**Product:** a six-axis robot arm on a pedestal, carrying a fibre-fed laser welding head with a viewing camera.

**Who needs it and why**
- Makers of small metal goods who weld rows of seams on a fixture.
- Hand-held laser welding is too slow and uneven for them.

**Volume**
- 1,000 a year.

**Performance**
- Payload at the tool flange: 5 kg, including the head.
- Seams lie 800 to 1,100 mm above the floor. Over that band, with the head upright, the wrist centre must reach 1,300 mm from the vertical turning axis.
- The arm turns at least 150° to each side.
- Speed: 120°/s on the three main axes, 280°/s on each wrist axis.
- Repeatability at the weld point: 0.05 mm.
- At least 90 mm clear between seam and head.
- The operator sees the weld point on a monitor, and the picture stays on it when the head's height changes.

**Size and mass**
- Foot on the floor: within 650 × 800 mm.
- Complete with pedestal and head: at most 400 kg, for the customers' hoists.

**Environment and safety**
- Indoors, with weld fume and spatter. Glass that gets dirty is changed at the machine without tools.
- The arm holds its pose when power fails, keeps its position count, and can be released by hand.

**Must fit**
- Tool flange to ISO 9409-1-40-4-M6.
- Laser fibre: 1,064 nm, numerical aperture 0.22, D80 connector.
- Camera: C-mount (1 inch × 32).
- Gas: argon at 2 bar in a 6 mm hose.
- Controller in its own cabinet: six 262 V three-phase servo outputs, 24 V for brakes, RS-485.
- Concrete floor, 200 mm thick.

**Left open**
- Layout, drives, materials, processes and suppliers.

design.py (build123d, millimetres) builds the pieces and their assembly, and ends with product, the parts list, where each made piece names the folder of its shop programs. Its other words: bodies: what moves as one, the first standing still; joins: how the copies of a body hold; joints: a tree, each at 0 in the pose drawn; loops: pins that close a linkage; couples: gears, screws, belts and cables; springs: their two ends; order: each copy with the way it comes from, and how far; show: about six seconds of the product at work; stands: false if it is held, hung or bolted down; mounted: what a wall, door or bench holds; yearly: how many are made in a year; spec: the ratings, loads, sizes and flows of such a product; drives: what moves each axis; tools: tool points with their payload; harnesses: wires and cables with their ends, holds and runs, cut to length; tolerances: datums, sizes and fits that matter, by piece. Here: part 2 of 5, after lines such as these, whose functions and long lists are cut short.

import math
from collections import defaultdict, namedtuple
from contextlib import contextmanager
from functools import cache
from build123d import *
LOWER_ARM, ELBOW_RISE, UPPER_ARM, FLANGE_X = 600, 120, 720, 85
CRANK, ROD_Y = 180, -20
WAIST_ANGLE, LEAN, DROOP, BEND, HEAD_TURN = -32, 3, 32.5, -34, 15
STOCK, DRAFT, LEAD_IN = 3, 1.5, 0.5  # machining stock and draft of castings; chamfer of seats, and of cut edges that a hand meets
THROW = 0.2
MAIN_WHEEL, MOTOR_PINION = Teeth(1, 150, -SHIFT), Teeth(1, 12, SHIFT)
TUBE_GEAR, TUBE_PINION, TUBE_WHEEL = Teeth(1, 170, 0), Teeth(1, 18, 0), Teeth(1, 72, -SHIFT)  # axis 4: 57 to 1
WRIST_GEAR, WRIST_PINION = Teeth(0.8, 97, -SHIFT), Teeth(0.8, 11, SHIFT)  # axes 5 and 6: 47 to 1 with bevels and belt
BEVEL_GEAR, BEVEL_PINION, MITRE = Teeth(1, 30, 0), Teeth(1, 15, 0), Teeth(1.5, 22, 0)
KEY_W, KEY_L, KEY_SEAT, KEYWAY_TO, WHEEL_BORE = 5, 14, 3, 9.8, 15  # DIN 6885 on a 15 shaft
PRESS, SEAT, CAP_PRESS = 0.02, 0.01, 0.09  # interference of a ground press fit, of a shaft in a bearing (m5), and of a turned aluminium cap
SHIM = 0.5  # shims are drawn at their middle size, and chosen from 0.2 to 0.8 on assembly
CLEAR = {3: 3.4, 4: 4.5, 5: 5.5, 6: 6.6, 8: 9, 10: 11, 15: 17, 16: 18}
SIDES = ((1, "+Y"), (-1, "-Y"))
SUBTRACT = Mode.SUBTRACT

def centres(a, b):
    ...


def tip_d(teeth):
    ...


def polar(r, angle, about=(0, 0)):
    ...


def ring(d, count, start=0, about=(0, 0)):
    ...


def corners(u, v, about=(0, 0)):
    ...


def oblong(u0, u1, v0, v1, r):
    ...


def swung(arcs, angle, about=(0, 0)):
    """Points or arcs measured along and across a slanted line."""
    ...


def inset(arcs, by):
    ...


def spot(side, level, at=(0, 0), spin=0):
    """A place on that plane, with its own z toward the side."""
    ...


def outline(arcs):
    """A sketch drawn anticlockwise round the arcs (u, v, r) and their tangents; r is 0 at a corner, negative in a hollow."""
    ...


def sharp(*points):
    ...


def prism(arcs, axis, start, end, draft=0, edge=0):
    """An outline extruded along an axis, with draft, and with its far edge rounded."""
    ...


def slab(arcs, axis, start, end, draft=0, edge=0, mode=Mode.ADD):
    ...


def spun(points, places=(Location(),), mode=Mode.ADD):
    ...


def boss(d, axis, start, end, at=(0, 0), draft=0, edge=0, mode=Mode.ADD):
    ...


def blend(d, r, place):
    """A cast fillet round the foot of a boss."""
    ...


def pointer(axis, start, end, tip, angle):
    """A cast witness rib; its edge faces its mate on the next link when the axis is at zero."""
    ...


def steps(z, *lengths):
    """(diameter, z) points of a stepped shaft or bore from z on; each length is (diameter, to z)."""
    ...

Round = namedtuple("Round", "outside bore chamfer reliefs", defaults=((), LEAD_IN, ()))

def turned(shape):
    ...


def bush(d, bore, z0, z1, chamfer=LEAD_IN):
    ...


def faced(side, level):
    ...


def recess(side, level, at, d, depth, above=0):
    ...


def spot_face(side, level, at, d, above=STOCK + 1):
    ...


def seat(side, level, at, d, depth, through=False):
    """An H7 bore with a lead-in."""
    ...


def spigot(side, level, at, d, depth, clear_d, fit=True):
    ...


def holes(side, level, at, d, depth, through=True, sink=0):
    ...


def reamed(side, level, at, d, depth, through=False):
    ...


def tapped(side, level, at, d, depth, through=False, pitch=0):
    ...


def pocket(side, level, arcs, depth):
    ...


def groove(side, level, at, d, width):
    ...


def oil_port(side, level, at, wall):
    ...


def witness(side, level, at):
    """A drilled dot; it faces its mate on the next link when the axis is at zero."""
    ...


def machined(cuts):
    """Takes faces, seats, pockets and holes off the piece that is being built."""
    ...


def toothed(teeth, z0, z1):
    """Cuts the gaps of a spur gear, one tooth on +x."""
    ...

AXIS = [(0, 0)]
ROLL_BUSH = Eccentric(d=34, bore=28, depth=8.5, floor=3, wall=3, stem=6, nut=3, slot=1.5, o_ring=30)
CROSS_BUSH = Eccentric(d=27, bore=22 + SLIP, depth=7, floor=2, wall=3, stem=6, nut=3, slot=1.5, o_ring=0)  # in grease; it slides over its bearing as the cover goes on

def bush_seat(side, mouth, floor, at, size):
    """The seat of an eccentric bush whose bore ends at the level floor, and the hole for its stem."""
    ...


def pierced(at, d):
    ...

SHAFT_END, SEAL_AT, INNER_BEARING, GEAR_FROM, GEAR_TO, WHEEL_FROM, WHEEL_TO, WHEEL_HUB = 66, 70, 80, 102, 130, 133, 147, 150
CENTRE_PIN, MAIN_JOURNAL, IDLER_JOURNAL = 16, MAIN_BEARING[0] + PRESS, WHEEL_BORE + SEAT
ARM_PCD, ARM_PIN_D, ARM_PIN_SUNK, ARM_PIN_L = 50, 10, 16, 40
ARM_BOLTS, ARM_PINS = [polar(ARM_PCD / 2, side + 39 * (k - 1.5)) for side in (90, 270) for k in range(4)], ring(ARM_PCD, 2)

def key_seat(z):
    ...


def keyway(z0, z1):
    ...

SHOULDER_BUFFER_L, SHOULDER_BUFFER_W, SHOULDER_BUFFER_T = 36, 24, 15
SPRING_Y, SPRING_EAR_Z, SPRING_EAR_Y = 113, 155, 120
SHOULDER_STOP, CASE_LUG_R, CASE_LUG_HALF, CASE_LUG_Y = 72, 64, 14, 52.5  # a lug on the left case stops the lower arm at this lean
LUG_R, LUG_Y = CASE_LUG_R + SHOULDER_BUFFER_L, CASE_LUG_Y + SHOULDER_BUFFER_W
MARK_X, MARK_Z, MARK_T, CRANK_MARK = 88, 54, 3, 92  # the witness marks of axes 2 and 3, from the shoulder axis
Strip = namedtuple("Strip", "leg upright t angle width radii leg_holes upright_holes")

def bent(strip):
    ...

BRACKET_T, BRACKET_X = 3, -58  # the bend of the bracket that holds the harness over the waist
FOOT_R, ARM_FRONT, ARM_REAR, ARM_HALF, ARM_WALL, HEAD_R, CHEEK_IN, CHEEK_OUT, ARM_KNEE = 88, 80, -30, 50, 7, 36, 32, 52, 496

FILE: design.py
ARM_SIDE = [(0, 0, FOOT_R), (ARM_FRONT + 60, 52, -60), (ARM_FRONT - 40, ARM_KNEE, 40), (0, LOWER_ARM, HEAD_R), (ARM_REAR - 40, 560, -40), (ARM_REAR - 40, 110, -40)]
SLIM_BEARING = (80, 100, 10)
DAMPER_X, DAMPER_AT, DAMPER_SIDE, DAMPER_T = 92, (-34, -8), 52, 15
DAMPER_PAD_Y = (-49, -10)
FOOT_ROOM_Y = (-37, 38)
MARK_SCREWS = [(42, 28), (42, 80)]
GAUGE_Z, GAUGE_SEAT, SIDE_SCREW = 120, ARM_HALF + 1, [(0, 418)]
GAUGE_BLOCK, GAUGE_SCREWS, GAUGE_PINS = oblong(0, 56, GAUGE_Z - 10, GAUGE_Z + 10, 3), ring(22, 2, 0, (28, GAUGE_Z)), ring(44, 2, 0, (28, GAUGE_Z))
TOOLING_HOLES = [(-31, -66), (-73, 0), (-8, 165), (28, 292), (28, 312), *SIDE_SCREW]
ARM_FIRST_HOLES = [holes(side, s * ARM_HALF, TOOLING_HOLES, 6.75, 2 * ARM_WALL) for s, side in SIDES]
ARM_CLIP_X, ARM_CLIPS = 61, [(-2, 200), (-2, 410)]
ARM_EARTH, RING_LUG_T = (-16, 238), 0.8  # the arm's own earth screw, as its bearings run in oil
HAND_HOLES, MOUTH_ANGLE = [(192, 262), (347, 417)], 120
ELBOW_STOPS = [(-26, 170), (-33, 433)]  # seats of the buffers that the tie rod's eyes meet at 71 and -68.5 degrees
LUG_FACE = CASE_LUG_HALF + SHOULDER_BUFFER_T
ARM_LUGS = [swung([(52, s * LUG_FACE, 0), (LUG_R - 5, s * (LUG_FACE + 3), 3), (80, s * 50, 6), (46, s * 56, 0)][::s], 180 + s * SHOULDER_STOP) for s in (1, -1)]
SPINDLE_THREAD, SPINDLE_PITCH, SPINDLE_PILOT, PILOT_IN = 24, 1.5, 20, 24  # both spindles are centred by one hole, reamed through the fork
CRANK_FLOAT = 1.5  # the crank's bearing slides in its seat: pushed home, arm and crank go in between the gears with this much room
GAUGE_PIN_HOLES = [reamed("+Y", GAUGE_SEAT, GAUGE_PINS, 4, ARM_WALL + 1, True)]
ARM_FOOT_CUTS = [
    spot_face("+Y", SHAFT_END, AXIS, 126, LUG_Y + 1 - SHAFT_END), reamed("+Y", SHAFT_END, AXIS, CENTRE_PIN, ARM_PIN_SUNK), tapped("+Y", SHAFT_END, ARM_BOLTS, 10, 28, True),
    holes("+Y", SHAFT_END, ARM_PINS, ARM_PIN_D, 28), pocket("+Y", GAUGE_SEAT + STOCK, oblong(-8, 64, GAUGE_Z - 11, GAUGE_Z + 13, 10.5), STOCK), *GAUGE_PIN_HOLES,
    spot_face("-Y", -ARM_HALF - 1, AXIS, 130), seat("-Y", -ARM_HALF - 1, AXIS, SLIM_BEARING[1], SLIM_BEARING[2] + CRANK_FLOAT)]
ARM_HEAD_CUTS = [cut for s, side in SIDES for cut in (
    spot_face(side, s * CHEEK_OUT, [(0, LOWER_ARM)], 52), tapped(side, s * CHEEK_OUT, [(0, LOWER_ARM)], SPINDLE_THREAD, 15.5, pitch=SPINDLE_PITCH))]
ARM_HEAD_CUTS.append(reamed("+Y", CHEEK_OUT, [(0, LOWER_ARM)], SPINDLE_PILOT, CHEEK_OUT + CHEEK_IN + 2, True))
LOWER_ARM_FITTINGS = [tapped("+X", DAMPER_X, [DAMPER_AT], 6, 12), tapped("+X", MARK_X, MARK_SCREWS, 4, 8), tapped("+Y", ARM_HALF, SIDE_SCREW, 8, ARM_WALL, True),
                      tapped("+Y", GAUGE_SEAT, GAUGE_SCREWS, 5, ARM_WALL + 1, True), tapped("-X", ARM_CLIP_X, [*ARM_CLIPS, ARM_EARTH], 5, 10)]


@cache
def lower_arm_body():
    with BuildPart() as body:
        for s in (1, -1):
            slab(ARM_SIDE, "Y", 0, s * ARM_HALF, DRAFT, 9)
            boss(46, "Y", s * (ARM_HALF - 2), s * (CHEEK_OUT + STOCK), (0, LOWER_ARM), 5)
        boss(124, "Y", ARM_HALF - 2, SHAFT_END + STOCK, draft=15)
        boss(124, "Y", 2 - ARM_HALF, -ARM_HALF - 1 - STOCK, draft=5)
        slab(oblong(*DAMPER_PAD_Y, -32, 16, 5), "X", 70, DAMPER_X)
        slab(oblong(35, 49, 18, 90, 4), "X", 64, MARK_X)
        slab(GAUGE_BLOCK, "Y", ARM_HALF - 2, GAUGE_SEAT + STOCK, 3)
        for lug in ARM_LUGS:
            slab(lug, "Y", CHEEK_IN + 2, LUG_Y - 0.5, DRAFT)  # it passes the boss and nut of the pinion's bush with 2 to spare
        x, z = ELBOW_STOPS[1]
        slab(oblong(ROD_Y - 12, ROD_Y + 12, z - 15, z + 15, 2), "X", ARM_REAR + 4, x)
    return body.part


@cache
def lower_arm_room():
    inner = ARM_HALF - ARM_WALL
    with BuildPart() as room:
        slab(oblong(ARM_REAR + ARM_WALL + 1, ARM_FRONT - ARM_WALL - 1, -inner, inner, 6), "Z", 66, ARM_KNEE + 10)
        boss(2 * (FOOT_R - ARM_WALL - 3), "Y", *FOOT_ROOM_Y)
        slab(oblong(ARM_REAR + 10, ARM_FRONT - 10, -35, 33, 6), "Z", 20, 70)
        slab(oblong(-50, 100, ARM_KNEE + 4, LOWER_ARM + 50, 6), "Y", -CHEEK_IN, CHEEK_IN)  # fork
        for s in (1, -1):
            boss(40, "Y", s * CHEEK_IN, s * PILOT_IN, (0, LOWER_ARM), 20, 3, SUBTRACT)
        slab(sharp((0, 0), polar(100, MOUTH_ANGLE), (-75, 75), (-100, 0), (-75, -75), (0, -100), polar(100, 315)), "Y", -CHEEK_IN, CHEEK_IN + 2)  # mouth for the harness
        boss(93, "Y", -ARM_HALF - 10, 0)
        x, z = ELBOW_STOPS[0]
        slab(oblong(-ARM_HALF, 0, z - 22, z + 21, 3), "X", ARM_REAR, x + ARM_WALL + 1, mode=SUBTRACT)
        slab(oblong(ROD_Y - 13, ROD_Y + 13, z - 16, z + 16, 2), "X", ARM_REAR - 10, x)
        for low, high in HAND_HOLES:
            slab(oblong(-26, 26, low, high, 14), "X", ARM_REAR - 10, 0)
        for at in (*ARM_CLIPS, ARM_EARTH):
            boss(18, "X", ARM_CLIP_X, ARM_FRONT, at, mode=SUBTRACT)
    return room.part


def make_lower_arm():
    with BuildPart() as arm:
        add(lower_arm_body())
        add(lower_arm_room(), mode=SUBTRACT)
        machined(ARM_FIRST_HOLES + ARM_FOOT_CUTS + ARM_HEAD_CUTS + LOWER_ARM_FITTINGS)
    return arm.part


def make_damper():
    with BuildPart() as damper:
        with BuildSketch():
            RectangleRounded(DAMPER_SIDE, DAMPER_SIDE, 6)
        extrude(amount=DAMPER_T)
        pierced(AXIS, 11)
    return damper.part


DAMPER_SLEEVE = Round(steps(0, (10.8, DAMPER_T), (16, DAMPER_T + 1.5)), steps(0, (CLEAR[6], DAMPER_T + 1.5)), 0.3)


def make_damper_sleeve():
    with BuildPart() as sleeve:
        turned(DAMPER_SLEEVE)
    return sleeve.part


def make_calibration_mark():
    with BuildPart() as mark:
        extrude(outline(oblong(36, LUG_Y, 12, 92, 2)), MARK_T)
        extrude(outline(sharp((LUG_Y - 5, MARK_Z), (LUG_Y + 1, MARK_Z - 3), (LUG_Y + 1, MARK_Z + 3))), MARK_T, mode=SUBTRACT)  # witness notch
        pierced(MARK_SCREWS, CLEAR[4])
    return mark.part


GAUGE_T = 23
GAUGE_CUTS = [holes("+Z", GAUGE_T, GAUGE_SCREWS, CLEAR[5], GAUGE_T), reamed("+Z", GAUGE_T, GAUGE_PINS, 4, 7)]


def make_calibration_block():  # takes the level sensor when the arm is calibrated
    with BuildPart() as block:
        extrude(outline(GAUGE_BLOCK), GAUGE_T)
        machined(GAUGE_CUTS)
    return block.part


# ---------------------------------------------------------------- crank and tie rod
ROD_BEARING, ROD_BALL, ROD_RING_W = (25, 42, 20), 35.5, 16  # ISO 12240-1, GE 25: 51 kN, where the rod pulls 11.4 kN at most
ROD_SEAT_Y, ROD_COLLAR, LEVER_IN, LEVER_OUT = -34, 29, 57, 79
ROD_WASHER_D, ROD_WASHER_T, ROD_WASHER_SUNK = 36, 6, 8  # the rod shaft's washer is sunk into the crank, so that its screw passes the housing's cheek
ROD_WASHER_Y = ROD_WASHER_SUNK - SHAFT_END
CRANK_FACE = -ARM_HALF - 1 + SLIM_BEARING[2]
CRANK_PIN, CRANK_WEB = [(-CRANK, 0)], -53
CRANK_RIB = [(-CRANK, 0, 26), (-110, -42, 14), (-117, -18, 20)]  # takes the rod's pull from the pin's boss to the wide part of the web; it leans away from the lower arm
CRANK_CUTS = [
    faced("-Y", -SHAFT_END), reamed("-Y", -SHAFT_END, AXIS, CENTRE_PIN, ARM_PIN_SUNK), recess("-Y", -SHAFT_END, CRANK_PIN, ROD_WASHER_D + 2, ROD_WASHER_SUNK),
    spot_face("+Y", CRANK_FACE, AXIS, 96, ROD_SEAT_Y + STOCK + 1 - CRANK_FACE), spigot("+Y", CRANK_FACE, AXIS, SLIM_BEARING[0] + SEAT, SLIM_BEARING[2], 124),
    tapped("+Y", CRANK_FACE, ARM_BOLTS, 10, SHAFT_END + CRANK_FACE, True), holes("+Y", CRANK_FACE, ARM_PINS, ARM_PIN_D, SHAFT_END + CRANK_FACE),
    spot_face("+Y", ROD_SEAT_Y, CRANK_PIN, 54), seat("+Y", ROD_SEAT_Y, CRANK_PIN, ROD_BEARING[0], ROD_SEAT_Y - ROD_WASHER_Y, True)]


@cache
def crank_body():
    with BuildPart() as body:
        slab([(0, 0, 82), (-100, 34, 40), (-CRANK, 0, 38), (-110, -42, 34)], "Y", -SHAFT_END - STOCK, CRANK_WEB, 3, 3)
        slab(CRANK_RIB, "Y", CRANK_WEB, ROD_SEAT_Y - 2, 3, 2)
        fillet(body.faces().filter_by(Plane.XZ).filter_by_position(Axis.Y, CRANK_WEB - 1, CRANK_WEB + 1)[0].inner_wires()[0].edges(), 6)
        boss(88, "Y", CRANK_WEB - 2, CRANK_FACE + STOCK, draft=3)
        boss(44, "Y", ROD_SEAT_Y - 4, ROD_SEAT_Y + STOCK, CRANK_PIN[0], 3)
        pointer("Y", -SHAFT_END - STOCK, -57, (0, CRANK_MARK), 90)
    return body.part


def make_crank():
    with BuildPart() as crank:
        add(crank_body())
        machined(CRANK_CUTS)
    return crank.part


ROD_W, ROD_T, ROD_WALL, EYE_NECK, EYE_T = 30, 20, 2, 48, 24
CIRCLIP_D, CIRCLIP_T, CIRCLIP_SLOT = 44.5, 1.75, 1.85  # DIN 472 in a 42 bore
ROD_L = LOWER_ARM - 2 * EYE_NECK
ROD_EYE, TONGUE_L = [(0, 0, 27), (EYE_NECK, -18, 0), (EYE_NECK, 18, 0)], 12
ROD_TONGUE = inset(oblong(-ROD_W / 2, ROD_W / 2, -ROD_T / 2, ROD_T / 2, 5), ROD_WALL + 0.1)  # holds the eye in the tube for welding
ROD_EYE_CUTS = [recess("+Z", EYE_T / 2, AXIS, 38, EYE_T + 0.5)]
ROD_EYE_SEAT = [seat("+Z", EYE_T / 2, AXIS, ROD_BEARING[1], (EYE_T + ROD_RING_W) / 2), groove("+Z", ROD_RING_W / 2 + CIRCLIP_SLOT, AXIS, CIRCLIP_D, CIRCLIP_SLOT)]  # bored after welding


def make_tie_rod():
    with BuildPart() as rod:
        with BuildSketch():
            RectangleRounded(ROD_W, ROD_T, 2 * ROD_WALL)
            RectangleRounded(ROD_W - 2 * ROD_WALL, ROD_T - 2 * ROD_WALL, ROD_WALL, mode=SUBTRACT)
        extrude(amount=ROD_L)
    return rod.part


def make_rod_eye():
    with BuildPart() as eye:
        slab(ROD_EYE, "Z", -EYE_T / 2, EYE_T / 2)
        slab(ROD_TONGUE, "X", EYE_NECK, EYE_NECK + TONGUE_L)
        machined(ROD_EYE_CUTS + ROD_EYE_SEAT)
    return eye.part


BALL_FROM, BALL_TO = ROD_Y - ROD_BEARING[2] / 2, ROD_Y + ROD_BEARING[2] / 2
ROD_SHAFT = Round(steps(ROD_WASHER_Y + 1, (ROD_BEARING[0], BALL_TO), (ROD_COLLAR, BALL_TO + 4)), chamfer=1)  # goes through the crank's boss; its screw only holds it in
ROD_SHAFT_CUTS = [tapped("-Z", ROD_WASHER_Y + 1, AXIS, 10, 20)]
ROD_SLEEVE = bush(ROD_COLLAR, ROD_BEARING[0] + 0.2, ROD_SEAT_Y, BALL_FROM, 0.3)
FORK_HEAD, FORK_TIP, FORK_STEP = 30, 20, LEVER_IN - 8
FORK_SHAFT = Round(steps(-LEVER_OUT, (FORK_HEAD - 0.02, BALL_FROM), (ROD_BEARING[0], FORK_STEP), (FORK_TIP - 0.02, LEVER_OUT)))
FORK_SHAFT_CUTS = [tapped("+Z", LEVER_OUT, AXIS, 8, 22), tapped("-Z", -LEVER_OUT, AXIS, 8, 22)]
FORK_SLEEVE = Round(steps(BALL_TO, (ROD_COLLAR, FORK_STEP + 4), (24.5, LEVER_IN - 1)), steps(BALL_TO, (ROD_BEARING[0] + 0.2, FORK_STEP + 1), (FORK_TIP + 0.2, LEVER_IN - 1)), 0.3)


def make_fork_shaft():
    with BuildPart() as shaft:
        turned(FORK_SHAFT)
        machined(FORK_SHAFT_CUTS)
    return shaft.part


def make_fork_sleeve():
    with BuildPart() as sleeve:
        turned(FORK_SLEEVE)
    return sleeve.part


def make_rod_shaft():
    with BuildPart() as shaft:
        turned(ROD_SHAFT)
        machined(ROD_SHAFT_CUTS)
    return shaft.part


def make_rod_sleeve():
    with BuildPart() as sleeve:
        turned(ROD_SLEEVE)
    return sleeve.part


BEARER_HOLE, BEARER_CLIP = 25, 28
CABLE_BEARER = Strip(36, 36, BRACKET_T, 90, 22, (8, 4), [(BEARER_HOLE, 0, CLEAR[8])], [(BEARER_CLIP, 0, CLEAR[5])])


def make_cable_bearer():
    with BuildPart() as bearer:
        bent(CABLE_BEARER)
    return bearer.part


# ---------------------------------------------------------------- balancing springs and elbow spindles
SPRING_D, SPRING_WIRE, SPRING_COILS, SPRING_SET, SPRING_START, LINK_BALL_W = 52, 6, 47, 377, 46, 14
SPRING_CENTRES = math.dist(polar(LOWER_ARM, LEAN), (SPRING_EAR_Z, 0))
SPRING_FITTED, SPRING_FREE = SPRING_CENTRES - 2 * SPRING_START, SPRING_SET - 2 * SPRING_START
PLUG_NOSE, PLUG_THREAD, PLUG_L = 24, 44, 24  # its nose from the link head's ball; three coils screw on to its thread
SPRING_PLUG = Round([(20, PLUG_NOSE), (40, SPRING_START - 12)] + steps(SPRING_START - 3, (SPRING_D - 2, SPRING_START), (PLUG_THREAD, SPRING_START + PLUG_L)), chamfer=1,
                    reliefs=[(36, SPRING_START, SPRING_START + SPRING_WIRE)])
SPRING_PLUG_CUTS = [tapped("-Z", PLUG_NOSE, AXIS, 10, 28)]


def make_balancing_spring():
    """From a spring maker, as the shop's coiler ends a tension spring only in hooks. The coils are drawn as rings"""
    pitch, bore, crest = SPRING_FITTED / SPRING_COILS, SPRING_D / 2 - SPRING_WIRE, SPRING_D / 2
    root = crest - SPRING_WIRE / 2
    with BuildPart() as spring:
        with BuildSketch(Plane.XZ):
            with BuildLine():
                Polyline((root, 0), (bore, 0), (bore, SPRING_FITTED), (root, SPRING_FITTED))
                for k in range(SPRING_COILS):
                    ThreePointArc((root, k * pitch), (crest, (k + 0.5) * pitch), (root, (k + 1) * pitch))
            make_face()
        revolve(axis=Axis.Z)
        for z in (0, SPRING_FITTED - PLUG_L - 1):
            boss(PLUG_THREAD, "Z", z, z + PLUG_L + 1, mode=SUBTRACT)
    return spring.part


def make_spring_plug():
    with BuildPart() as plug:
        turned(SPRING_PLUG)
        machined(SPRING_PLUG_CUTS)
    return plug.part


LIFTING_LUG = Strip(34, 62, 6, 28, 44, (14, 20), [(20, 0, CLEAR[10])], [(40, 0, 24)])


def make_lifting_lug():
    with BuildPart() as lug:
        bent(LIFTING_LUG)
    return lug.part


ELBOW_BEARING, ELBOW_SEAL, EAR_IN, EAR_OUT, ELBOW_BEARING_Y = (25, 52, 16.25), (35, 42, 4), 54, 82, 59
ELBOW_NUT_Y, SPINDLE_END = ELBOW_BEARING_Y + ELBOW_BEARING[2], SPRING_Y - LINK_BALL_W / 2
SPINDLE_NOSE = CHEEK_OUT - 13
ELBOW_SPINDLE = Round(steps(PILOT_IN, (SPINDLE_PILOT - 0.01, SPINDLE_NOSE), (SPINDLE_THREAD, CHEEK_OUT), (ELBOW_SEAL[0], ELBOW_BEARING_Y - 0.5), (25, ELBOW_NUT_Y + 8), (18, SPINDLE_END)),
                      chamfer=1, reliefs=[(21.6, CHEEK_OUT - 3, CHEEK_OUT), (22.6, ELBOW_NUT_Y - 3, ELBOW_NUT_Y)])
SPINDLE_CUTS = [tapped("+Z", SPINDLE_END, AXIS, 10, 20), *[pocket("+Z", SPINDLE_END, swung(oblong(8, 24, -14, 14, 6), angle), 10) for angle in (90, 270)]]  # flats for a 16 spanner
ELBOW_CAP = Round(steps(EAR_OUT - 5, (ELBOW_BEARING[1] + CAP_PRESS, EAR_OUT), (62, EAR_OUT + 4)), steps(EAR_OUT - 5, (44, EAR_OUT + 2), (19, EAR_OUT + 4)))


def make_elbow_spindle():
    with BuildPart() as spindle:
        turned(ELBOW_SPINDLE)
        machined(SPINDLE_CUTS)
    return spindle.part


def make_elbow_cap():
    with BuildPart() as cap:
        turned(ELBOW_CAP)
    return cap.part


# ---------------------------------------------------------------- arm housing (origin on axis 4, over the elbow)
ARM_REAR_FACE, GEAR_CASE_FRONT, GEAR_ROOM_FRONT, ROLL_SEAT, NECK_END, ARM_NECK_D = -72, -26, 11, 35, 188, 140
FRONT_BEARING_X, TUBE_SEAL, HUB_SEAL, ROLL_BEARING = 164, (90, 110, 12), (80, 100, 10), (12, 28, 8)
ROLL_MOTOR, SMALL_SIDE, SMALL_PILOT, SMALL_HOLES = (-108, 0), 74, 40, 30
ROLL_CENTRES = centres(TUBE_GEAR, TUBE_PINION)
ROLL_IDLER = polar(ROLL_CENTRES, 180 - math.degrees(math.acos((ROLL_CENTRES ** 2 + ROLL_MOTOR[0] ** 2 - centres(TUBE_WHEEL, MOTOR_PINION) ** 2) / (-2 * ROLL_CENTRES * ROLL_MOTOR[0]))))
GEAR_CASE, GEAR_CASE_RIM = [(0, 0, 104), (*ROLL_IDLER, 56), (-112, -14, 41)], 16
GEAR_CASE_SCREWS = [polar(96, a) for a in (-110, -70, -19, 24, 67, 108)] + [(-100, 83), (-137, 25), (-140, -31), (-96, -57)]
LEVER_PADS = [oblong(y - 13, y + 13, -163, -56, 8) for y in (68, -68)]
LEVER_SCREWS, COVER_DOWELS = [(68, -151), (-68, -151)], [polar(96, 2), (-126, 63)]
ELBOW, PAPER_T = [(0, -ELBOW_RISE)], 0.5
ROLL_STOP, ROLL_PIN_R, ROLL_PIN_D, ROLL_BUFFER_D, GEAR_CASE_FLOOR = 153, 70, 10, 18, -36  # a buffered pin on the tube gear meets a lug on the floor at this angle
ROLL_LUG = 180 - ROLL_STOP - math.degrees(math.asin(ROLL_BUFFER_D / 2 / ROLL_PIN_R))
ROLL_BUSH_AT = polar(THROW, math.degrees(math.atan2(ROLL_IDLER[1], ROLL_IDLER[0])) + 90, ROLL_IDLER)
# With the arm level, case and neck take 1.35 litres until the filler runs over; the motor's mesh is then under oil at every pitch of the arm
ROLL_FILLER, ROLL_DRAIN, ROLL_DRAIN_Z = (-116, 46), (-56, 0), -101
ARM_HOUSING_CUTS = [
    faced("-X", ARM_REAR_FACE), seat("-X", GEAR_ROOM_FRONT, AXIS, *SLIM_BEARING[1:]), seat("-X", GEAR_ROOM_FRONT, [ROLL_IDLER], *ROLL_BEARING[1:]),
    recess("-X", GEAR_ROOM_FRONT + ROLL_BEARING[2], [ROLL_IDLER], 22, 1.5), recess("-X", GEAR_ROOM_FRONT, [ROLL_MOTOR], SMALL_PILOT + 1, ROLL_SEAT + STOCK + 1 - GEAR_ROOM_FRONT),
    tapped("-X", ARM_REAR_FACE, GEAR_CASE_SCREWS, 6, 15), tapped("-X", ARM_REAR_FACE, LEVER_SCREWS, 10, 24), reamed("-X", ARM_REAR_FACE, COVER_DOWELS, 8, 10),
    faced("+X", NECK_END), seat("+X", NECK_END, AXIS, TUBE_SEAL[1], TUBE_SEAL[2]), seat("+X", NECK_END - TUBE_SEAL[2], AXIS, SLIM_BEARING[1], NECK_END - TUBE_SEAL[2] - FRONT_BEARING_X),
    *[cut for s, side in SIDES for cut in (spot_face(side, s * EAR_OUT, ELBOW, 72), seat(side, s * EAR_OUT, ELBOW, ELBOW_BEARING[1], EAR_OUT - ELBOW_BEARING_Y),
                                           seat(side, s * ELBOW_BEARING_Y, ELBOW, ELBOW_SEAL[1], ELBOW_BEARING_Y - EAR_IN, True))],
    pocket("-Y", -150, oblong(ROLL_SEAT - PAPER_T, ROLL_SEAT + 26, -52, 52, 11), 80), spot_face("-Z", ROLL_DRAIN_Z, [ROLL_DRAIN], 21), oil_port("-Z", ROLL_DRAIN_Z, [ROLL_DRAIN], 14)]
ROLL_MOTOR_SCREWS = corners(SMALL_HOLES, SMALL_HOLES, ROLL_MOTOR)
LOAD_PADS = [(70, 14), (150, -22)]  # tapped pads for the user's equipment
EAR_CLIP = (-10, -60)

ARM_HOUSING_FITTINGS = [tapped("+X", ROLL_SEAT - PAPER_T, ROLL_MOTOR_SCREWS, 5, 10), tapped("-Y", 2 - EAR_OUT, [EAR_CLIP], 5, 10), witness("-Z", 4 - ARM_NECK_D / 2, (NECK_END - 3, 0))]


@cache
def arm_housing_body():
    rear = ARM_REAR_FACE - STOCK
    with BuildPart() as body:
        slab(GEAR_CASE, "X", rear, GEAR_CASE_FRONT, DRAFT, 14)
        slab([(0, 34, 62), (*ROLL_IDLER, 54), (-114, -10, 36)], "X", GEAR_CASE_FRONT - 16, ROLL_SEAT - 14, 2, 14)  # over the intermediate gear
        slab([(-10, 48, 34), (-92, 46, 30), (-124, 20, 20), (-132, -24, 16), (-40, -24, 16)], "X", 0, ROLL_SEAT - 3, 2, 6)
        slab([(*p, 8) for p in corners(29, 29, ROLL_MOTOR)], "X", ROLL_SEAT - 14, ROLL_SEAT + STOCK, 2)
        boss(ARM_NECK_D, "X", GEAR_CASE_FRONT - 5, NECK_END + STOCK, draft=1)
        blend(ARM_NECK_D, 14, spot("+X", GEAR_CASE_FRONT))
        for s in (1, -1):
            slab([(*ELBOW[0], 42), (120, -42, 12), (100, -22, 8), (-56, -22, 8), (-56, -70, 12)], "Y", s * EAR_IN, s * (EAR_OUT - 2), edge=7)
            slab([(120, -40, 8), (100, -24, 5), (-30, -24, 5), (-30, -50, 5)], "Y", s * 40, s * (EAR_IN + 2))
            boss(66, "Y", s * (EAR_OUT - 4), s * (EAR_OUT + STOCK), ELBOW[0])
        slab(oblong(-100, -69.5, -41, 0, 3), "X", ROLL_SEAT + STOCK, 140, mode=SUBTRACT)  # room for the motor
        for pad in LOAD_PADS:
            boss(32, "Y", 50, 76, pad, 8, 3)
        for pad in LEVER_PADS:
            slab(pad, "X", rear, -26, edge=4)
    return body.part


@cache
def arm_housing_room():
    with BuildPart() as room:
        slab(inset(GEAR_CASE, GEAR_CASE_RIM), "X", ARM_REAR_FACE - 10, GEAR_CASE_FLOOR, edge=4)
        slab(sharp(polar(61, -ROLL_LUG), polar(100, -ROLL_LUG), polar(100, ROLL_LUG), polar(61, ROLL_LUG)), "X", GEAR_CASE_FLOOR - 12, GEAR_CASE_FRONT, mode=SUBTRACT)
        slab([(0, 0, 56), (*ROLL_IDLER, 39), (*ROLL_MOTOR, 24)], "X", ARM_REAR_FACE, GEAR_ROOM_FRONT, edge=2)
        spun([(0, 0), (93, 0), (93, 32), (116, 46), (114, 140), (93, 154), (93, NECK_END + 10), (0, NECK_END + 10)], [spot("+X", 0)])
    return room.part


def make_arm_housing():
    with BuildPart() as housing:
        add(arm_housing_body())
        add(arm_housing_room(), mode=SUBTRACT)
        machined(ARM_HOUSING_CUTS + ARM_HOUSING_FITTINGS)
    return housing.part


ARM_COVER_T = 14
ARM_COVER_REAR, LEVER_PIN = ARM_REAR_FACE - ARM_COVER_T, [(-CRANK, -ELBOW_RISE)]
LEVER_CLIP = (-134, -104)  # the harness's clips on the fork stay clear of the lower arm with the elbow hard on its stop
ROLL_BUSH_X, FILLER_SEAT = ARM_REAR_FACE - 7, ARM_COVER_REAR + 2
ROLL_NUT_X, ROLL_SHOULDER = ROLL_BUSH_X - ROLL_BUSH.floor - ROLL_BUSH.wall, ROLL_BUSH_X + SHIM + ROLL_BEARING[2]
ARM_COVER_CUTS = [
    faced("+X", ARM_REAR_FACE), seat("+X", ARM_REAR_FACE, AXIS, *HUB_SEAL[1:]), *bush_seat("+X", ARM_REAR_FACE, ROLL_BUSH_X, [ROLL_BUSH_AT], ROLL_BUSH),
    spot_face("-X", ROLL_NUT_X, [ROLL_BUSH_AT], 21), spot_face("-X", FILLER_SEAT, [ROLL_FILLER], 21), holes("+X", ARM_REAR_FACE, GEAR_CASE_SCREWS, CLEAR[6], ARM_COVER_T),
    holes("+X", ARM_REAR_FACE, LEVER_SCREWS, CLEAR[10], ARM_COVER_T), reamed("+X", ARM_REAR_FACE, COVER_DOWELS, 8, ARM_COVER_T, True), oil_port("+X", ARM_REAR_FACE, [ROLL_FILLER], ARM_COVER_T),
    seat("-Y", -LEVER_OUT, LEVER_PIN, FORK_HEAD, LEVER_OUT - LEVER_IN, True), spot_face("-Y", LEVER_IN - 1, LEVER_PIN, 25, 3),
    spot_face("+Y", LEVER_OUT + 1, LEVER_PIN, 44), seat("+Y", LEVER_OUT + 1, LEVER_PIN, FORK_TIP, LEVER_OUT - LEVER_IN + 2, True)]
ARM_COVER_FITTINGS = [tapped(side, s * LEVER_OUT, [LEVER_CLIP], 5, LEVER_OUT - LEVER_IN, True) for s, side in SIDES]


@cache
def arm_cover_body():
    with BuildPart() as body:
        slab(GEAR_CASE, "X", ARM_REAR_FACE + STOCK, ARM_COVER_REAR, DRAFT, 2)
        for s, pad in zip((1, -1), LEVER_PADS):  # the tie rod's fork is cast on the cover, so that the housing's joint can be faced
            slab(pad, "X", ARM_REAR_FACE + STOCK, ARM_COVER_REAR, DRAFT, 2)
            slab([(*LEVER_PIN[0], 25), (ARM_COVER_REAR + 4, -136, 4), (ARM_COVER_REAR + 4, -84, 4)], "Y", s * LEVER_IN, s * LEVER_OUT, edge=3)
        boss(20, "X", ARM_COVER_REAR + 1, ROLL_NUT_X - STOCK, ROLL_BUSH_AT, 3)
        boss(24, "Y", LEVER_IN + 2, LEVER_IN - STOCK, LEVER_PIN[0])
        boss(38, "Y", LEVER_OUT - 2, LEVER_OUT + STOCK, LEVER_PIN[0])
        boss(90, "X", ARM_COVER_REAR, ARM_REAR_FACE + STOCK, draft=3, mode=SUBTRACT)
    return body.part


def make_arm_cover():
    with BuildPart() as cover:
        add(arm_cover_body())
        machined(ARM_COVER_CUTS + ARM_COVER_FITTINGS)
    return cover.part


# ---------------------------------------------------------------- axis 4 (z along the arm)
TUBE_REAR, WRIST_JOINT, WRIST_PILOT, HUB_REAR = -20, -110, 72, -90  # the wrist joint is measured from the wrist centre
TUBE_FRONT = UPPER_ARM + WRIST_JOINT
TUBE_TEETH, ROLL_WHEEL_TEETH, ROLL_WHEEL_HUB = (-68, -50), (-2, 8), -9
# The gear has its own six screws, so that the drive unit comes off alone. Spring pins clock the three joints, and each takes 440 N m or more
HUB_PCD, TUBE_PIN, TUBE_PIN_SUNK = 68, 6, 12
HUB_SCREWS, HUB_PINS, UNIT_SCREWS = ring(HUB_PCD, 6, 30), ring(HUB_PCD, 2), corners(*polar(HUB_PCD / 2, 60))
WRIST_SCREWS, WRIST_PIN = corners(15, 41), [(44, 0)]
TUBE_SHOULDER = FRONT_BEARING_X + SLIM_BEARING[2]
SLEEVE_BORE, TUBE_RING, TUBE_RING_Z, TUBE_CORD = 82, 77, 7, 2
TUBE_SEATS = (steps(TUBE_REAR, (SLIM_BEARING[0] - 0.02, GEAR_ROOM_FRONT - 1), (SLIM_BEARING[0], GEAR_ROOM_FRONT + 11))  # the gear's pilot, and a push fit for the rear bearing
              + steps(GEAR_ROOM_FRONT + 14, (SLIM_BEARING[0] - 1, FRONT_BEARING_X - 4))  # relief
              + steps(FRONT_BEARING_X - 1, (SLIM_BEARING[0] + SEAT, TUBE_SHOULDER), (SLEEVE_BORE + 2 * PRESS, NECK_END + 2)))
TUBE_SKIN = [(138, NECK_END + 2), (138, NECK_END + 9), (133, NECK_END + 12), (104, NECK_END + 14), (96, NECK_END + 19), (99, 400), (100, 540), (103, 580), (103, TUBE_FRONT)]
TUBE_BORE = [(56, TUBE_REAR), (56, 10), (62, 30), (62, 190), (82, 230), (86, 540), (62, 580), (62, TUBE_FRONT + 3)]
TUBULAR_SHAFT = Round(TUBE_SEATS + TUBE_SKIN + steps(TUBE_FRONT, (WRIST_PILOT - 0.04, TUBE_FRONT + 3)), TUBE_BORE, reliefs=[(TUBE_RING, TUBE_RING_Z - 1.25, TUBE_RING_Z + 1.25)])
TUBE_CUTS = [tapped("-Z", TUBE_REAR, HUB_SCREWS + UNIT_SCREWS, 6, 22), holes("-Z", TUBE_REAR, HUB_PINS, TUBE_PIN, TUBE_PIN_SUNK, False),
             tapped("+Z", TUBE_FRONT, WRIST_SCREWS, 6, 16), holes("+Z", TUBE_FRONT, WRIST_PIN, TUBE_PIN, TUBE_PIN_SUNK, False), witness("-Y", -TUBE_SKIN[0][0] / 2, (0, NECK_END + 5))]
SEAL_SLEEVE = bush(TUBE_SEAL[0], SLEEVE_BORE, TUBE_SHOULDER, NECK_END + 2, 0.8)


def make_tubular_shaft():
    with BuildPart() as tube:
        turned(TUBULAR_SHAFT)
        machined(TUBE_CUTS)
    return tube.part


def make_seal_sleeve():  # the hard, ground track of the tube's seal, shrunk on over sealant
    with BuildPart() as sleeve:
        turned(SEAL_SLEEVE)
    return sleeve.part


TUBE_GEAR_BLANK = Round(steps(HUB_REAR, (HUB_SEAL[0], TUBE_TEETH[0]), (tip_d(TUBE_GEAR), TUBE_TEETH[1]), (87, GEAR_ROOM_FRONT - SHIM)),
                        steps(HUB_REAR, (54, TUBE_REAR), (SLIM_BEARING[0], GEAR_ROOM_FRONT - SHIM)), 0.8)
TUBE_GEAR_CUTS = [holes("-Z", HUB_REAR, HUB_SCREWS + UNIT_SCREWS, CLEAR[6], TUBE_REAR - HUB_REAR), holes("-Z", HUB_REAR, HUB_PINS, TUBE_PIN, TUBE_REAR - HUB_REAR),
                  holes("-Z", TUBE_TEETH[0], [(-ROLL_PIN_R, 0)], ROLL_PIN_D, TUBE_TEETH[1] - TUBE_TEETH[0])]


def make_tube_gear():
    with BuildPart() as gear:
        turned(TUBE_GEAR_BLANK)
        machined(TUBE_GEAR_CUTS)
        toothed(TUBE_GEAR, *TUBE_TEETH)
    return gear.part


ROLL_PINION_TEETH, ROLL_KEY = (TUBE_TEETH[0] - 1, TUBE_TEETH[1] + 1), (ROLL_WHEEL_HUB + ROLL_WHEEL_TEETH[1]) / 2
ROLL_SHAFT = Round(steps(ROLL_SHOULDER - ROLL_BEARING[2], (12 + SEAT, ROLL_SHOULDER), (15, ROLL_PINION_TEETH[0]), (tip_d(TUBE_PINION), ROLL_PINION_TEETH[1]),
                         (IDLER_JOURNAL, GEAR_ROOM_FRONT - 0.2), (12 + SEAT, GEAR_ROOM_FRONT + 8)))
ROLL_WHEEL = Round(steps(ROLL_WHEEL_HUB, (28, ROLL_WHEEL_TEETH[0]), (tip_d(TUBE_WHEEL), ROLL_WHEEL_TEETH[1])), steps(ROLL_WHEEL_HUB, (WHEEL_BORE - PRESS, ROLL_WHEEL_TEETH[1])))


def make_roll_pinion_shaft():
    with BuildPart() as shaft:
        turned(ROLL_SHAFT)
        machined(key_seat(ROLL_KEY))
        toothed(TUBE_PINION, *ROLL_PINION_TEETH)
    return shaft.part


def make_roll_wheel():
    with BuildPart() as wheel:
        turned(ROLL_WHEEL)
        keyway(ROLL_WHEEL_HUB, ROLL_WHEEL_TEETH[1])
        toothed(TUBE_WHEEL, *ROLL_WHEEL_TEETH)
    return wheel.part


# ---------------------------------------------------------------- drive unit of axes 5 and 6; it turns with the tube (z along the arm)
SHAFT_Y, BELT_FLOOR, BELT_CASE_REAR, MOTOR_PLATE_T, WRIST_MOTOR_L, JUNCTION_DEPTH, BOX_FLOOR_T = 16, -100, -138, 8, 118, 44, 2
WRIST_MOTOR_R, WRIST_MOTOR_ANGLE = 46.5, -48
WRIST_MOTORS = [polar(s * WRIST_MOTOR_R, WRIST_MOTOR_ANGLE) for s in (1, -1)]
DRIVE_SHAFTS, BELT_PLANES, PULLEY_BEARING = [(SHAFT_Y, 0), (-SHAFT_Y, 0)], (-113, -127), (8, 22, 7)
TAIL_BEARING, PLATE_DOWELS = (7, 19, 6), [(0, 50), (0, -50)]  # each pulley stands between a bearing in the housing and a floating one in the motor plate
WRIST_MOTOR_SEAT = BELT_CASE_REAR - MOTOR_PLATE_T
JUNCTION_FACE = WRIST_MOTOR_SEAT - WRIST_MOTOR_L - BOX_FLOOR_T


def on_unit(points):
    """Points measured along and across the line of the two wrist motors."""
    return swung(points, WRIST_MOTOR_ANGLE)


# Belt housing and motor plate have their x along that line.
BELT_CASE_END, BELT_WINDOW, BELT_WINDOW_AT = 86, 32, (0, sum(BELT_PLANES) / 2)  # through a plugged window in each end a belt is led on to its pulley and plucked
BELT_CASE = [(s * u, s * v, r) for s in (1, -1) for u, v, r in ((BELT_CASE_END - 14, 25, 14), (0, 22, 34), (14 - BELT_CASE_END, 25, 14))]
BELT_ROOM = [(52, 0, 20), (0, 0, 44), (-52, 0, 20), (0, 0.01, 44)]
MOTOR_PLATE_SCREWS, PULLEY_SHAFTS, WINDOW_SEAT = corners(20, 46), swung(DRIVE_SHAFTS, -WRIST_MOTOR_ANGLE), BELT_CASE_END - 4
BELT_HOUSING_CUTS = [
    faced("-Z", BELT_CASE_REAR), spot_face("-Z", BELT_FLOOR, AXIS, 81), seat("-Z", BELT_FLOOR, PULLEY_SHAFTS, *PULLEY_BEARING[1:]),
    holes("-Z", BELT_FLOOR + PULLEY_BEARING[2], PULLEY_SHAFTS, 18, 8), reamed("-Z", BELT_CASE_REAR, PLATE_DOWELS, 4, 7),
    *[holes("-Z", BELT_FLOOR, swung(at, -WRIST_MOTOR_ANGLE), d, 15) for at, d in ((UNIT_SCREWS, CLEAR[6]), (HUB_PINS[:1], TUBE_PIN))],
    tapped("-Z", BELT_CASE_REAR, MOTOR_PLATE_SCREWS, 5, 14), tapped("-Z", BELT_FLOOR, AXIS, 5, HUB_REAR - BELT_FLOOR, True),
    faced("+Z", HUB_REAR + 2), seat("+Z", HUB_REAR + 2, AXIS, HUB_SEAL[0] + 0.04, 2), recess("+Z", HUB_REAR, swung(HUB_SCREWS, -WRIST_MOTOR_ANGLE), 11, 6.5),
    *[cut for s, side in ((1, "+X"), (-1, "-X")) for cut in (
        spot_face(side, s * WINDOW_SEAT, [BELT_WINDOW_AT], BELT_WINDOW + 6, 5), tapped(side, s * WINDOW_SEAT, [BELT_WINDOW_AT], BELT_WINDOW, 20, True, 1.5))]]


def belt_housing_body():
    return prism(BELT_CASE, "Z", BELT_CASE_REAR - STOCK, HUB_REAR + 2 + STOCK, 4, 9)


def belt_housing_room():
    return prism(BELT_ROOM, "Z", BELT_CASE_REAR - STOCK, BELT_FLOOR - STOCK, 2, 2)


def make_belt_housing():
    with BuildPart() as housing:
        add(belt_housing_body())
        add(belt_housing_room(), mode=SUBTRACT)
        machined(BELT_HOUSING_CUTS)
    return housing.part


BELT_SLACK, BELT_TAKE_UP, NUT_SEAT = 2.5, 1.5, 3  # a motor slides in to take its belt, and is levered out to tighten it
WRIST_MOTOR_SCREWS = corners(SMALL_HOLES, SMALL_HOLES, (WRIST_MOTOR_R, 0))


def motor_slots(at, width, more=0):
    return [swung([(u - BELT_SLACK - more, v, width / 2), (u + BELT_TAKE_UP + more, v, width / 2)], angle) for angle in (0, 180) for u, v in at]


MOTOR_PLATE_CUTS = [*[pocket("+Z", MOTOR_PLATE_T, slot, MOTOR_PLATE_T - NUT_SEAT) for slot in motor_slots(WRIST_MOTOR_SCREWS, 8.3, 0.5)],  # they keep the nuts from turning
                    *[pocket("+Z", NUT_SEAT, slot, NUT_SEAT + 0.3) for slot in motor_slots(WRIST_MOTOR_SCREWS, CLEAR[5])], holes("+Z", MOTOR_PLATE_T, MOTOR_PLATE_SCREWS, CLEAR[5], MOTOR_PLATE_T),
                    seat("+Z", MOTOR_PLATE_T, PULLEY_SHAFTS, *TAIL_BEARING[1:]), reamed("+Z", MOTOR_PLATE_T, PLATE_DOWELS, 4, MOTOR_PLATE_T, True)]


def motor_plate_blank():
    with BuildPart() as plate:
        extrude(outline(BELT_CASE), MOTOR_PLATE_T)
        for slot in motor_slots([(WRIST_MOTOR_R, 0)], SMALL_PILOT + 0.4):
            extrude(outline(slot), MOTOR_PLATE_T, mode=SUBTRACT)
    return plate.part


def make_motor_plate():
    with BuildPart() as plate:
        add(motor_plate_blank())
        machined(MOTOR_PLATE_CUTS)
    return plate.part


JUNCTION = on_unit(oblong(-88, 88, -42, 42, 20))
JUNCTION_SCREW_U, JUNCTION_WALL = 29, 5
JUNCTION_SCREWS = on_unit([(s * (WRIST_MOTOR_R + JUNCTION_SCREW_U), 0) for s in (1, -1)])
JUNCTION_REAR = JUNCTION_FACE - JUNCTION_DEPTH
JUNCTION_PAD_D, JUNCTION_SEAT = 12, JUNCTION_REAR - 1  # each screw's head bears on a spot-faced pad
JUNCTION_CUTS = [faced("+Z", JUNCTION_FACE), holes("+Z", JUNCTION_FACE, JUNCTION_SCREWS, CLEAR[6], JUNCTION_DEPTH + STOCK),
                 tapped("+Z", JUNCTION_REAR + JUNCTION_WALL, AXIS, 25, JUNCTION_WALL, True, 1.5), spot_face("-Z", JUNCTION_SEAT, JUNCTION_SCREWS, JUNCTION_PAD_D + 3)]


def make_box_floor():  # closes the connection box between and round the motors
    with BuildPart() as floor:
        extrude(outline(JUNCTION), BOX_FLOOR_T)
        for angle in (0, 180):
            extrude(outline(on_unit(swung(oblong(WRIST_MOTOR_R - 20, WRIST_MOTOR_R + 20, -28, 28, 5), angle))), BOX_FLOOR_T, mode=SUBTRACT)
        pierced(JUNCTION_SCREWS, CLEAR[6])
    return floor.part


def connection_box_body():
    with BuildPart() as body:
        slab(JUNCTION, "Z", JUNCTION_FACE + STOCK, JUNCTION_REAR, 2, 6)
        for at in JUNCTION_SCREWS:
            boss(JUNCTION_PAD_D, "Z", JUNCTION_REAR + 1, JUNCTION_REAR - STOCK, at, 5)
    return body.part


def connection_box_room():
    with BuildPart() as room:
        slab(inset(JUNCTION, JUNCTION_WALL + 1), "Z", JUNCTION_FACE + STOCK, JUNCTION_REAR + JUNCTION_WALL, 2, 3)
        for u, v in JUNCTION_SCREWS:
            slab([(u, v, 6), (1.2 * u, 1.2 * v, 6)], "Z", JUNCTION_REAR, JUNCTION_FACE + STOCK, mode=SUBTRACT)
    return room.part


def make_connection_box():
    with BuildPart() as box:
        add(connection_box_body())
        add(connection_box_room(), mode=SUBTRACT)
        machined(JUNCTION_CUTS)
    return box.part


DRIVE_D, STUB_D, STUB_FLAT, DRIVE_FROM, DRIVE_TO, DRIVE_PIN = 14, 8, 3.5, -85, TUBE_FRONT, 3
REAR_PIN, FRONT_PIN = DRIVE_FROM + 12, DRIVE_TO - 14
TAIL_SHOULDER = BELT_CASE_REAR + 0.5
PULLEY_SHAFT = Round(steps(TAIL_SHOULDER - TAIL_BEARING[2], (TAIL_BEARING[0] + SEAT / 2, TAIL_SHOULDER), (STUB_D - 0.03, BELT_FLOOR),
                           (STUB_D + SEAT / 2, BELT_FLOOR + PULLEY_BEARING[2]), (12, DRIVE_FROM), (STUB_D - 0.04, DRIVE_FROM + 24)), chamfer=0.3)


def cross_hole(z, d, shaft_d):
    return [holes("+X", shaft_d / 2, [(0, z)], d, shaft_d)]


DRIVE_BORE, DRIVE_ENDS = 7, [reamed(side, z, AXIS, STUB_D, 32)._replace(more=sink) for side, z, sink in (("+Z", DRIVE_TO, 12), ("-Z", DRIVE_FROM, 9))]
PULLEY_SHAFT_CUTS = [pocket("+X", STUB_D / 2, oblong(-7, 7, BELT_PLANES[1] - 12, BELT_PLANES[0] + 6, 4), STUB_D / 2 - STUB_FLAT), *cross_hole(REAR_PIN, DRIVE_PIN, STUB_D)]
FORK_SLOT = DRIVE_PIN + 0.04
DRIVE_SLOT = [pocket("+X", DRIVE_D / 2, [(0, FRONT_PIN - 2, FORK_SLOT / 2), (0, DRIVE_TO - 5, FORK_SLOT / 2)], DRIVE_D + 0.3),
              *[pocket(side, s * DRIVE_D / 2, [(0, DRIVE_TO - 4, 2.7), (0, DRIVE_TO + 1, 4.9)], DRIVE_D / 2 + 0.2) for s, side in ((1, "+X"), (-1, "-X"))]]  # the slot and its flared mouth
GUIDE_R, GUIDE_HOLE, GUIDE_T, GUIDE_Z = TUBE_BORE[-1][0] / 2 + 0.3, DRIVE_D + 3, 6, TUBE_FRONT - 29


def make_pulley_shaft():
    with BuildPart() as shaft:
        turned(PULLEY_SHAFT)
        machined(PULLEY_SHAFT_CUTS)
    return shaft.part


def make_drive_shaft():  # its forked end slides over the pin of the wrist's input shaft
    with BuildPart() as shaft:
        turned(bush(DRIVE_D, DRIVE_BORE, DRIVE_FROM, DRIVE_TO, 0))
        machined(DRIVE_ENDS + cross_hole(REAR_PIN, DRIVE_PIN, DRIVE_D) + DRIVE_SLOT)
    return shaft.part


def make_shaft_guide():  # holds the forks within 2 of their places until the wrist's shafts take them, and then runs clear
    with BuildPart() as guide:
        with BuildSketch():
            Circle(GUIDE_R)
        extrude(amount=GUIDE_T)
        pierced(DRIVE_SHAFTS, GUIDE_HOLE)
    return guide.part


# ---------------------------------------------------------------- wrist (origin on the wrist centre)
CHEEK_R, WRIST_SIDE, WRIST_GAP, WRIST_FLOOR, TILT_HALF, WRIST_SCREW_SEAT = 47, 48, 27.5, 36, 26, -98
CROSS_X = -centres(WRIST_GEAR, WRIST_PINION)
CROSS = [(CROSS_X, 0)]
# Static ratings against the loads at peak torque, kN: cross shaft 1.37 / 1.0, input shaft 0.9 / 0.6, turn gear 6.2 / 1.0 and 3.9 / 0.9, flange 3.7 / 1.9 and 3.7 / 1.8.
TILT_BEARING, CROSS_BEARING, INPUT_BEARING, TRUNNION_BEARING, NOSE_BEARING = (35, 47, 7), (7, 22, 7), (8, 19, 6), (12, 16, 10), (8, 12, 10)
MITRE_BEARING, FLANGE_BEARING, FLANGE_SEAL = (15, 35, 11), (20, 37, 9), (25, 38, 7)
WRIST_TEETH, INPUT_BEARING_X, WRIST_POCKET, BEVEL_FLOOR, BEVEL_ROOM = (38.5, 46.5), -69, 82, 8.5, 32
WRIST_COVER_SCREWS = [(-54, 20), (-54, -20)]
WRIST_DOWELS, DOWEL_SLIP = [(-38, 30), (-38, -30)], 0.02  # pressed into the housing, a sliding fit in the cover
INPUT_FACE = WRIST_JOINT + 4
WRIST_CUTS = [
    faced("-X", WRIST_JOINT), seat("-X", WRIST_JOINT, AXIS, WRIST_PILOT, 4), seat("-X", INPUT_FACE, DRIVE_SHAFTS, INPUT_BEARING[1], INPUT_BEARING_X + SHIM - INPUT_FACE),
    recess("-X", INPUT_BEARING_X + SHIM, DRIVE_SHAFTS, 17.5, 13), tapped("-X", INPUT_FACE, AXIS, 5, 12),
    *[cut for s, side in SIDES for cut in (
        pocket(side, s * 56, oblong(-70, 62, -62, 62, 11), 56 - WRIST_SIDE), seat(side, s * WRIST_SIDE, AXIS, WRIST_POCKET, WRIST_SIDE - WRIST_FLOOR),
        recess(side, s * WRIST_SIDE, CROSS, BEVEL_ROOM, WRIST_SIDE - BEVEL_FLOOR), seat(side, s * WRIST_FLOOR, AXIS, *TILT_BEARING[1:]),
        recess(side, s * (WRIST_FLOOR - TILT_BEARING[2]), AXIS, TILT_BEARING[1] - 4, 3), seat(side, s * BEVEL_FLOOR, CROSS, *CROSS_BEARING[1:]),
        recess(side, s * (BEVEL_FLOOR - CROSS_BEARING[2]), CROSS, 18, 2), reamed(side, s * WRIST_SIDE, WRIST_DOWELS, 4, 6),
        tapped(side, s * WRIST_SIDE, WRIST_COVER_SCREWS, 5, 12))],
    holes("-X", WRIST_JOINT, WRIST_SCREWS, CLEAR[6], WRIST_SCREW_SEAT - WRIST_JOINT), spot_face("+X", WRIST_SCREW_SEAT, WRIST_SCREWS, 12, 36)]
WRIST_FITTINGS = [holes("-X", WRIST_JOINT, WRIST_PIN, TUBE_PIN, 9, False), witness("+X", CHEEK_R, (-WRIST_GAP - 3, 0))]
WRIST_MOUTH = [(CROSS_X, 0, -BEVEL_ROOM / 2 - 3), (-59, -24, 0), (-74, -60, 0), (60, -60, 0), (60, 60, 0), (-74, 60, 0), (-59, 24, 0)]


@cache
def wrist_body():
    with BuildPart() as body:
        for s in (1, -1):
            slab([(0, 0, CHEEK_R + 1), (-72, 22, 10), (-72, -22, 10)], "Y", 0, s * (WRIST_SIDE + STOCK), DRAFT, 3)
        spun([(0, WRIST_JOINT - STOCK), (103, WRIST_JOINT - STOCK), (104, -88), (101, -70), (84, -40), (0, -38)], [spot("+X", 0)])
    return body.part


@cache
def wrist_room():
    with BuildPart() as room:
        slab(WRIST_MOUTH, "Y", -WRIST_GAP, WRIST_GAP)
        for s in (1, -1):  # cored
            boss(BEVEL_ROOM - 2 * STOCK, "Y", s * (BEVEL_FLOOR + STOCK), s * 60, CROSS[0])
            slab([(-5, s * 22, 9), (5, s * 22, 9)], "X", WRIST_JOINT - 10, -68, edge=4)
    return room.part


def make_wrist_housing():
    with BuildPart() as housing:
        add(wrist_body())
        add(wrist_room(), mode=SUBTRACT)
        machined(WRIST_CUTS + WRIST_FITTINGS)
    return housing.part


WRIST_PLATE_TOP, DOME_TOP, WRIST_CAP_D, WRIST_CAP_T = 57, 66, 32, 2
CROSS_BUSH_AT, CROSS_BUSH_Z = (CROSS_X, THROW), WRIST_SIDE + CROSS_BUSH.depth
CROSS_NUT_Z = CROSS_BUSH_Z + CROSS_BUSH.floor + CROSS_BUSH.wall
WRIST_COVER_CUTS = [
    faced("-Z", WRIST_SIDE), *bush_seat("-Z", WRIST_SIDE, CROSS_BUSH_Z, [CROSS_BUSH_AT], CROSS_BUSH), reamed("-Z", WRIST_SIDE, WRIST_DOWELS, 4 + DOWEL_SLIP, 4.5),
    spot_face("+Z", CROSS_NUT_Z, [CROSS_BUSH_AT], 16, DOME_TOP + 1 - CROSS_NUT_Z),
    recess("+Z", DOME_TOP, AXIS, WRIST_CAP_D + 0.6, WRIST_CAP_T, 1), tapped("+Z", DOME_TOP - WRIST_CAP_T, AXIS, 4, 6, True),
    holes("+Z", WRIST_PLATE_TOP, WRIST_COVER_SCREWS, CLEAR[5], WRIST_PLATE_TOP - WRIST_SIDE), recess("+Z", WRIST_PLATE_TOP, WRIST_COVER_SCREWS, 10, 4, 1)]


@cache
def wrist_cover_body():
    with BuildPart() as body:
        slab([(0, 0, CHEEK_R), (-58, 23, 10), (-58, -23, 10)], "Z", WRIST_SIDE - STOCK, WRIST_PLATE_TOP, DRAFT, 1.5)
        boss(2 * CHEEK_R - 1.5, "Z", WRIST_PLATE_TOP - 1, DOME_TOP, draft=50, edge=6)
        boss(CROSS_BUSH.d + 9, "Z", WRIST_PLATE_TOP - 2, CROSS_NUT_Z + 1.5, CROSS[0], 22, 2)
    return body.part


def wrist_cover_room():
    return prism([(0, 0, 26)], "Z", WRIST_SIDE - STOCK, DOME_TOP - 8, 10, 3)


def make_wrist_cover():
    with BuildPart() as cover:
        add(wrist_cover_body())
        add(wrist_cover_room(), mode=SUBTRACT)
        machined(WRIST_COVER_CUTS)
    return cover.part


def make_wrist_cap():  # its screw closes the grease hole
    with BuildPart() as cap:
        with BuildSketch():
            Circle(WRIST_CAP_D / 2)
        extrude(amount=WRIST_CAP_T)
        pierced(AXIS, CLEAR[4])
    return cap.part


# A bevel gear with its apex on the origin: its mate, face width, bore, hub, and the distances of its front, back and cross pin from the apex.
# With a load factor of 1.5 the mitres bear 980 MPa on their flanks at rated torque, and 1540 there and 490 at the root at peak torque.
# Both are pressed on, and their pins shear at 67 N m, where the brake slips at 47.
Bevel = namedtuple("Bevel", "teeth mate face bore hub front back pin")
BEVELS = {"Bevel gear": Bevel(BEVEL_GEAR, BEVEL_PINION, 5, CROSS_BEARING[0], 14, 6.2, 17, 13), "Bevel pinion": Bevel(BEVEL_PINION, BEVEL_GEAR, 5, 6, 11, 11, CROSS_X - INPUT_BEARING_X, 21),
          "Mitre gear": Bevel(MITRE, MITRE, 8, TRUNNION_BEARING[0], 20, 11.5, 25, 21.5)}
BEVEL_PIN, MITRE_PIN, MITRE_TIP = 2, 4, 33.4  # the mitres' tips are turned to pass the trunnion's thread
MITRE_BACK, MITRE_HUB, MITRE_SEAT = BEVELS["Mitre gear"].back, BEVELS["Mitre gear"].hub, BEVELS["Mitre gear"].bore + SEAT
CROSS_TEETH, CROSS_JOURNAL = (SHAFT_Y + BEVELS["Bevel gear"].back, WRIST_SIDE - SHIM), CROSS_BEARING[0] + SEAT
CROSS_SHAFT = Round(steps(BEVEL_FLOOR - 6.5, (CROSS_JOURNAL, CROSS_TEETH[0]), (tip_d(WRIST_PINION), CROSS_TEETH[1]), (CROSS_JOURNAL, WRIST_SIDE + 6.5)), chamfer=0.3)
CROSS_SHAFT_CUTS = cross_hole(SHAFT_Y + BEVELS["Bevel gear"].pin, BEVEL_PIN, CROSS_BEARING[0])
CROSS_SPACER = bush(10, CROSS_BEARING[0] + 0.2, BEVEL_FLOOR + SHIM, SHAFT_Y + BEVELS["Bevel gear"].front, 0.2)
INPUT_COLLAR, INPUT_TIP = (INPUT_FACE + SHIM + INPUT_BEARING[2], INPUT_BEARING_X - INPUT_BEARING[2]), WRIST_JOINT - 29
INPUT_SHAFT = Round([(6.5, INPUT_TIP)] + steps(INPUT_TIP + 2, (STUB_D - 0.04, INPUT_FACE), (STUB_D + SEAT, INPUT_COLLAR[0]), (11, INPUT_COLLAR[1]),
                                               (STUB_D + SEAT, INPUT_BEARING_X - 0.3), (6 + SEAT, CROSS_X - 12)), chamfer=0.4)
INPUT_SHAFT_CUTS = [*cross_hole(CROSS_X - BEVELS["Bevel pinion"].pin, BEVEL_PIN, 6), reamed("+X", STUB_D / 2, [(0, FRONT_PIN - UPPER_ARM)], DRIVE_PIN, STUB_D, True)]


def make_cross_shaft():
    with BuildPart() as shaft:
        turned(CROSS_SHAFT)
        machined(CROSS_SHAFT_CUTS)
        toothed(WRIST_PINION, *CROSS_TEETH)
    return shaft.part


def make_cross_spacer():
    with BuildPart() as spacer:
        turned(CROSS_SPACER)
    return spacer.part


def make_input_shaft():
    with BuildPart() as shaft:
        turned(INPUT_SHAFT)
        machined(INPUT_SHAFT_CUTS)
    return shaft.part


TILT_FACE, TILT_PILOT_Y, TRUNNION_Y, MITRE_ROOM, CARRIER_EAR, CARRIER_FRONT = 50, 22, 19, 9, 58, 72
TILT_SCREWS, CARRIER_SCREWS = [polar(11, a) for a in (90, 180, 270)], corners(10, 27.5)
TILT_PINS = [polar(11.5, a) for a in (135, 225)]  # they carry the torque of axis 5
TRUNNION_THREAD, TRUNNION_PITCH, TRUNNION_PILOT_Y, TILT_COLLAR = TILT_BEARING[0], 1, 23.5, 38.5
TILT_SIDE = [(0, 0, 21.5), (18, -39, -20), (46, -29, 4), (TILT_FACE, -33, 0), (TILT_FACE, 33, 0), (46, 29, 4), (18, 39, -20)]
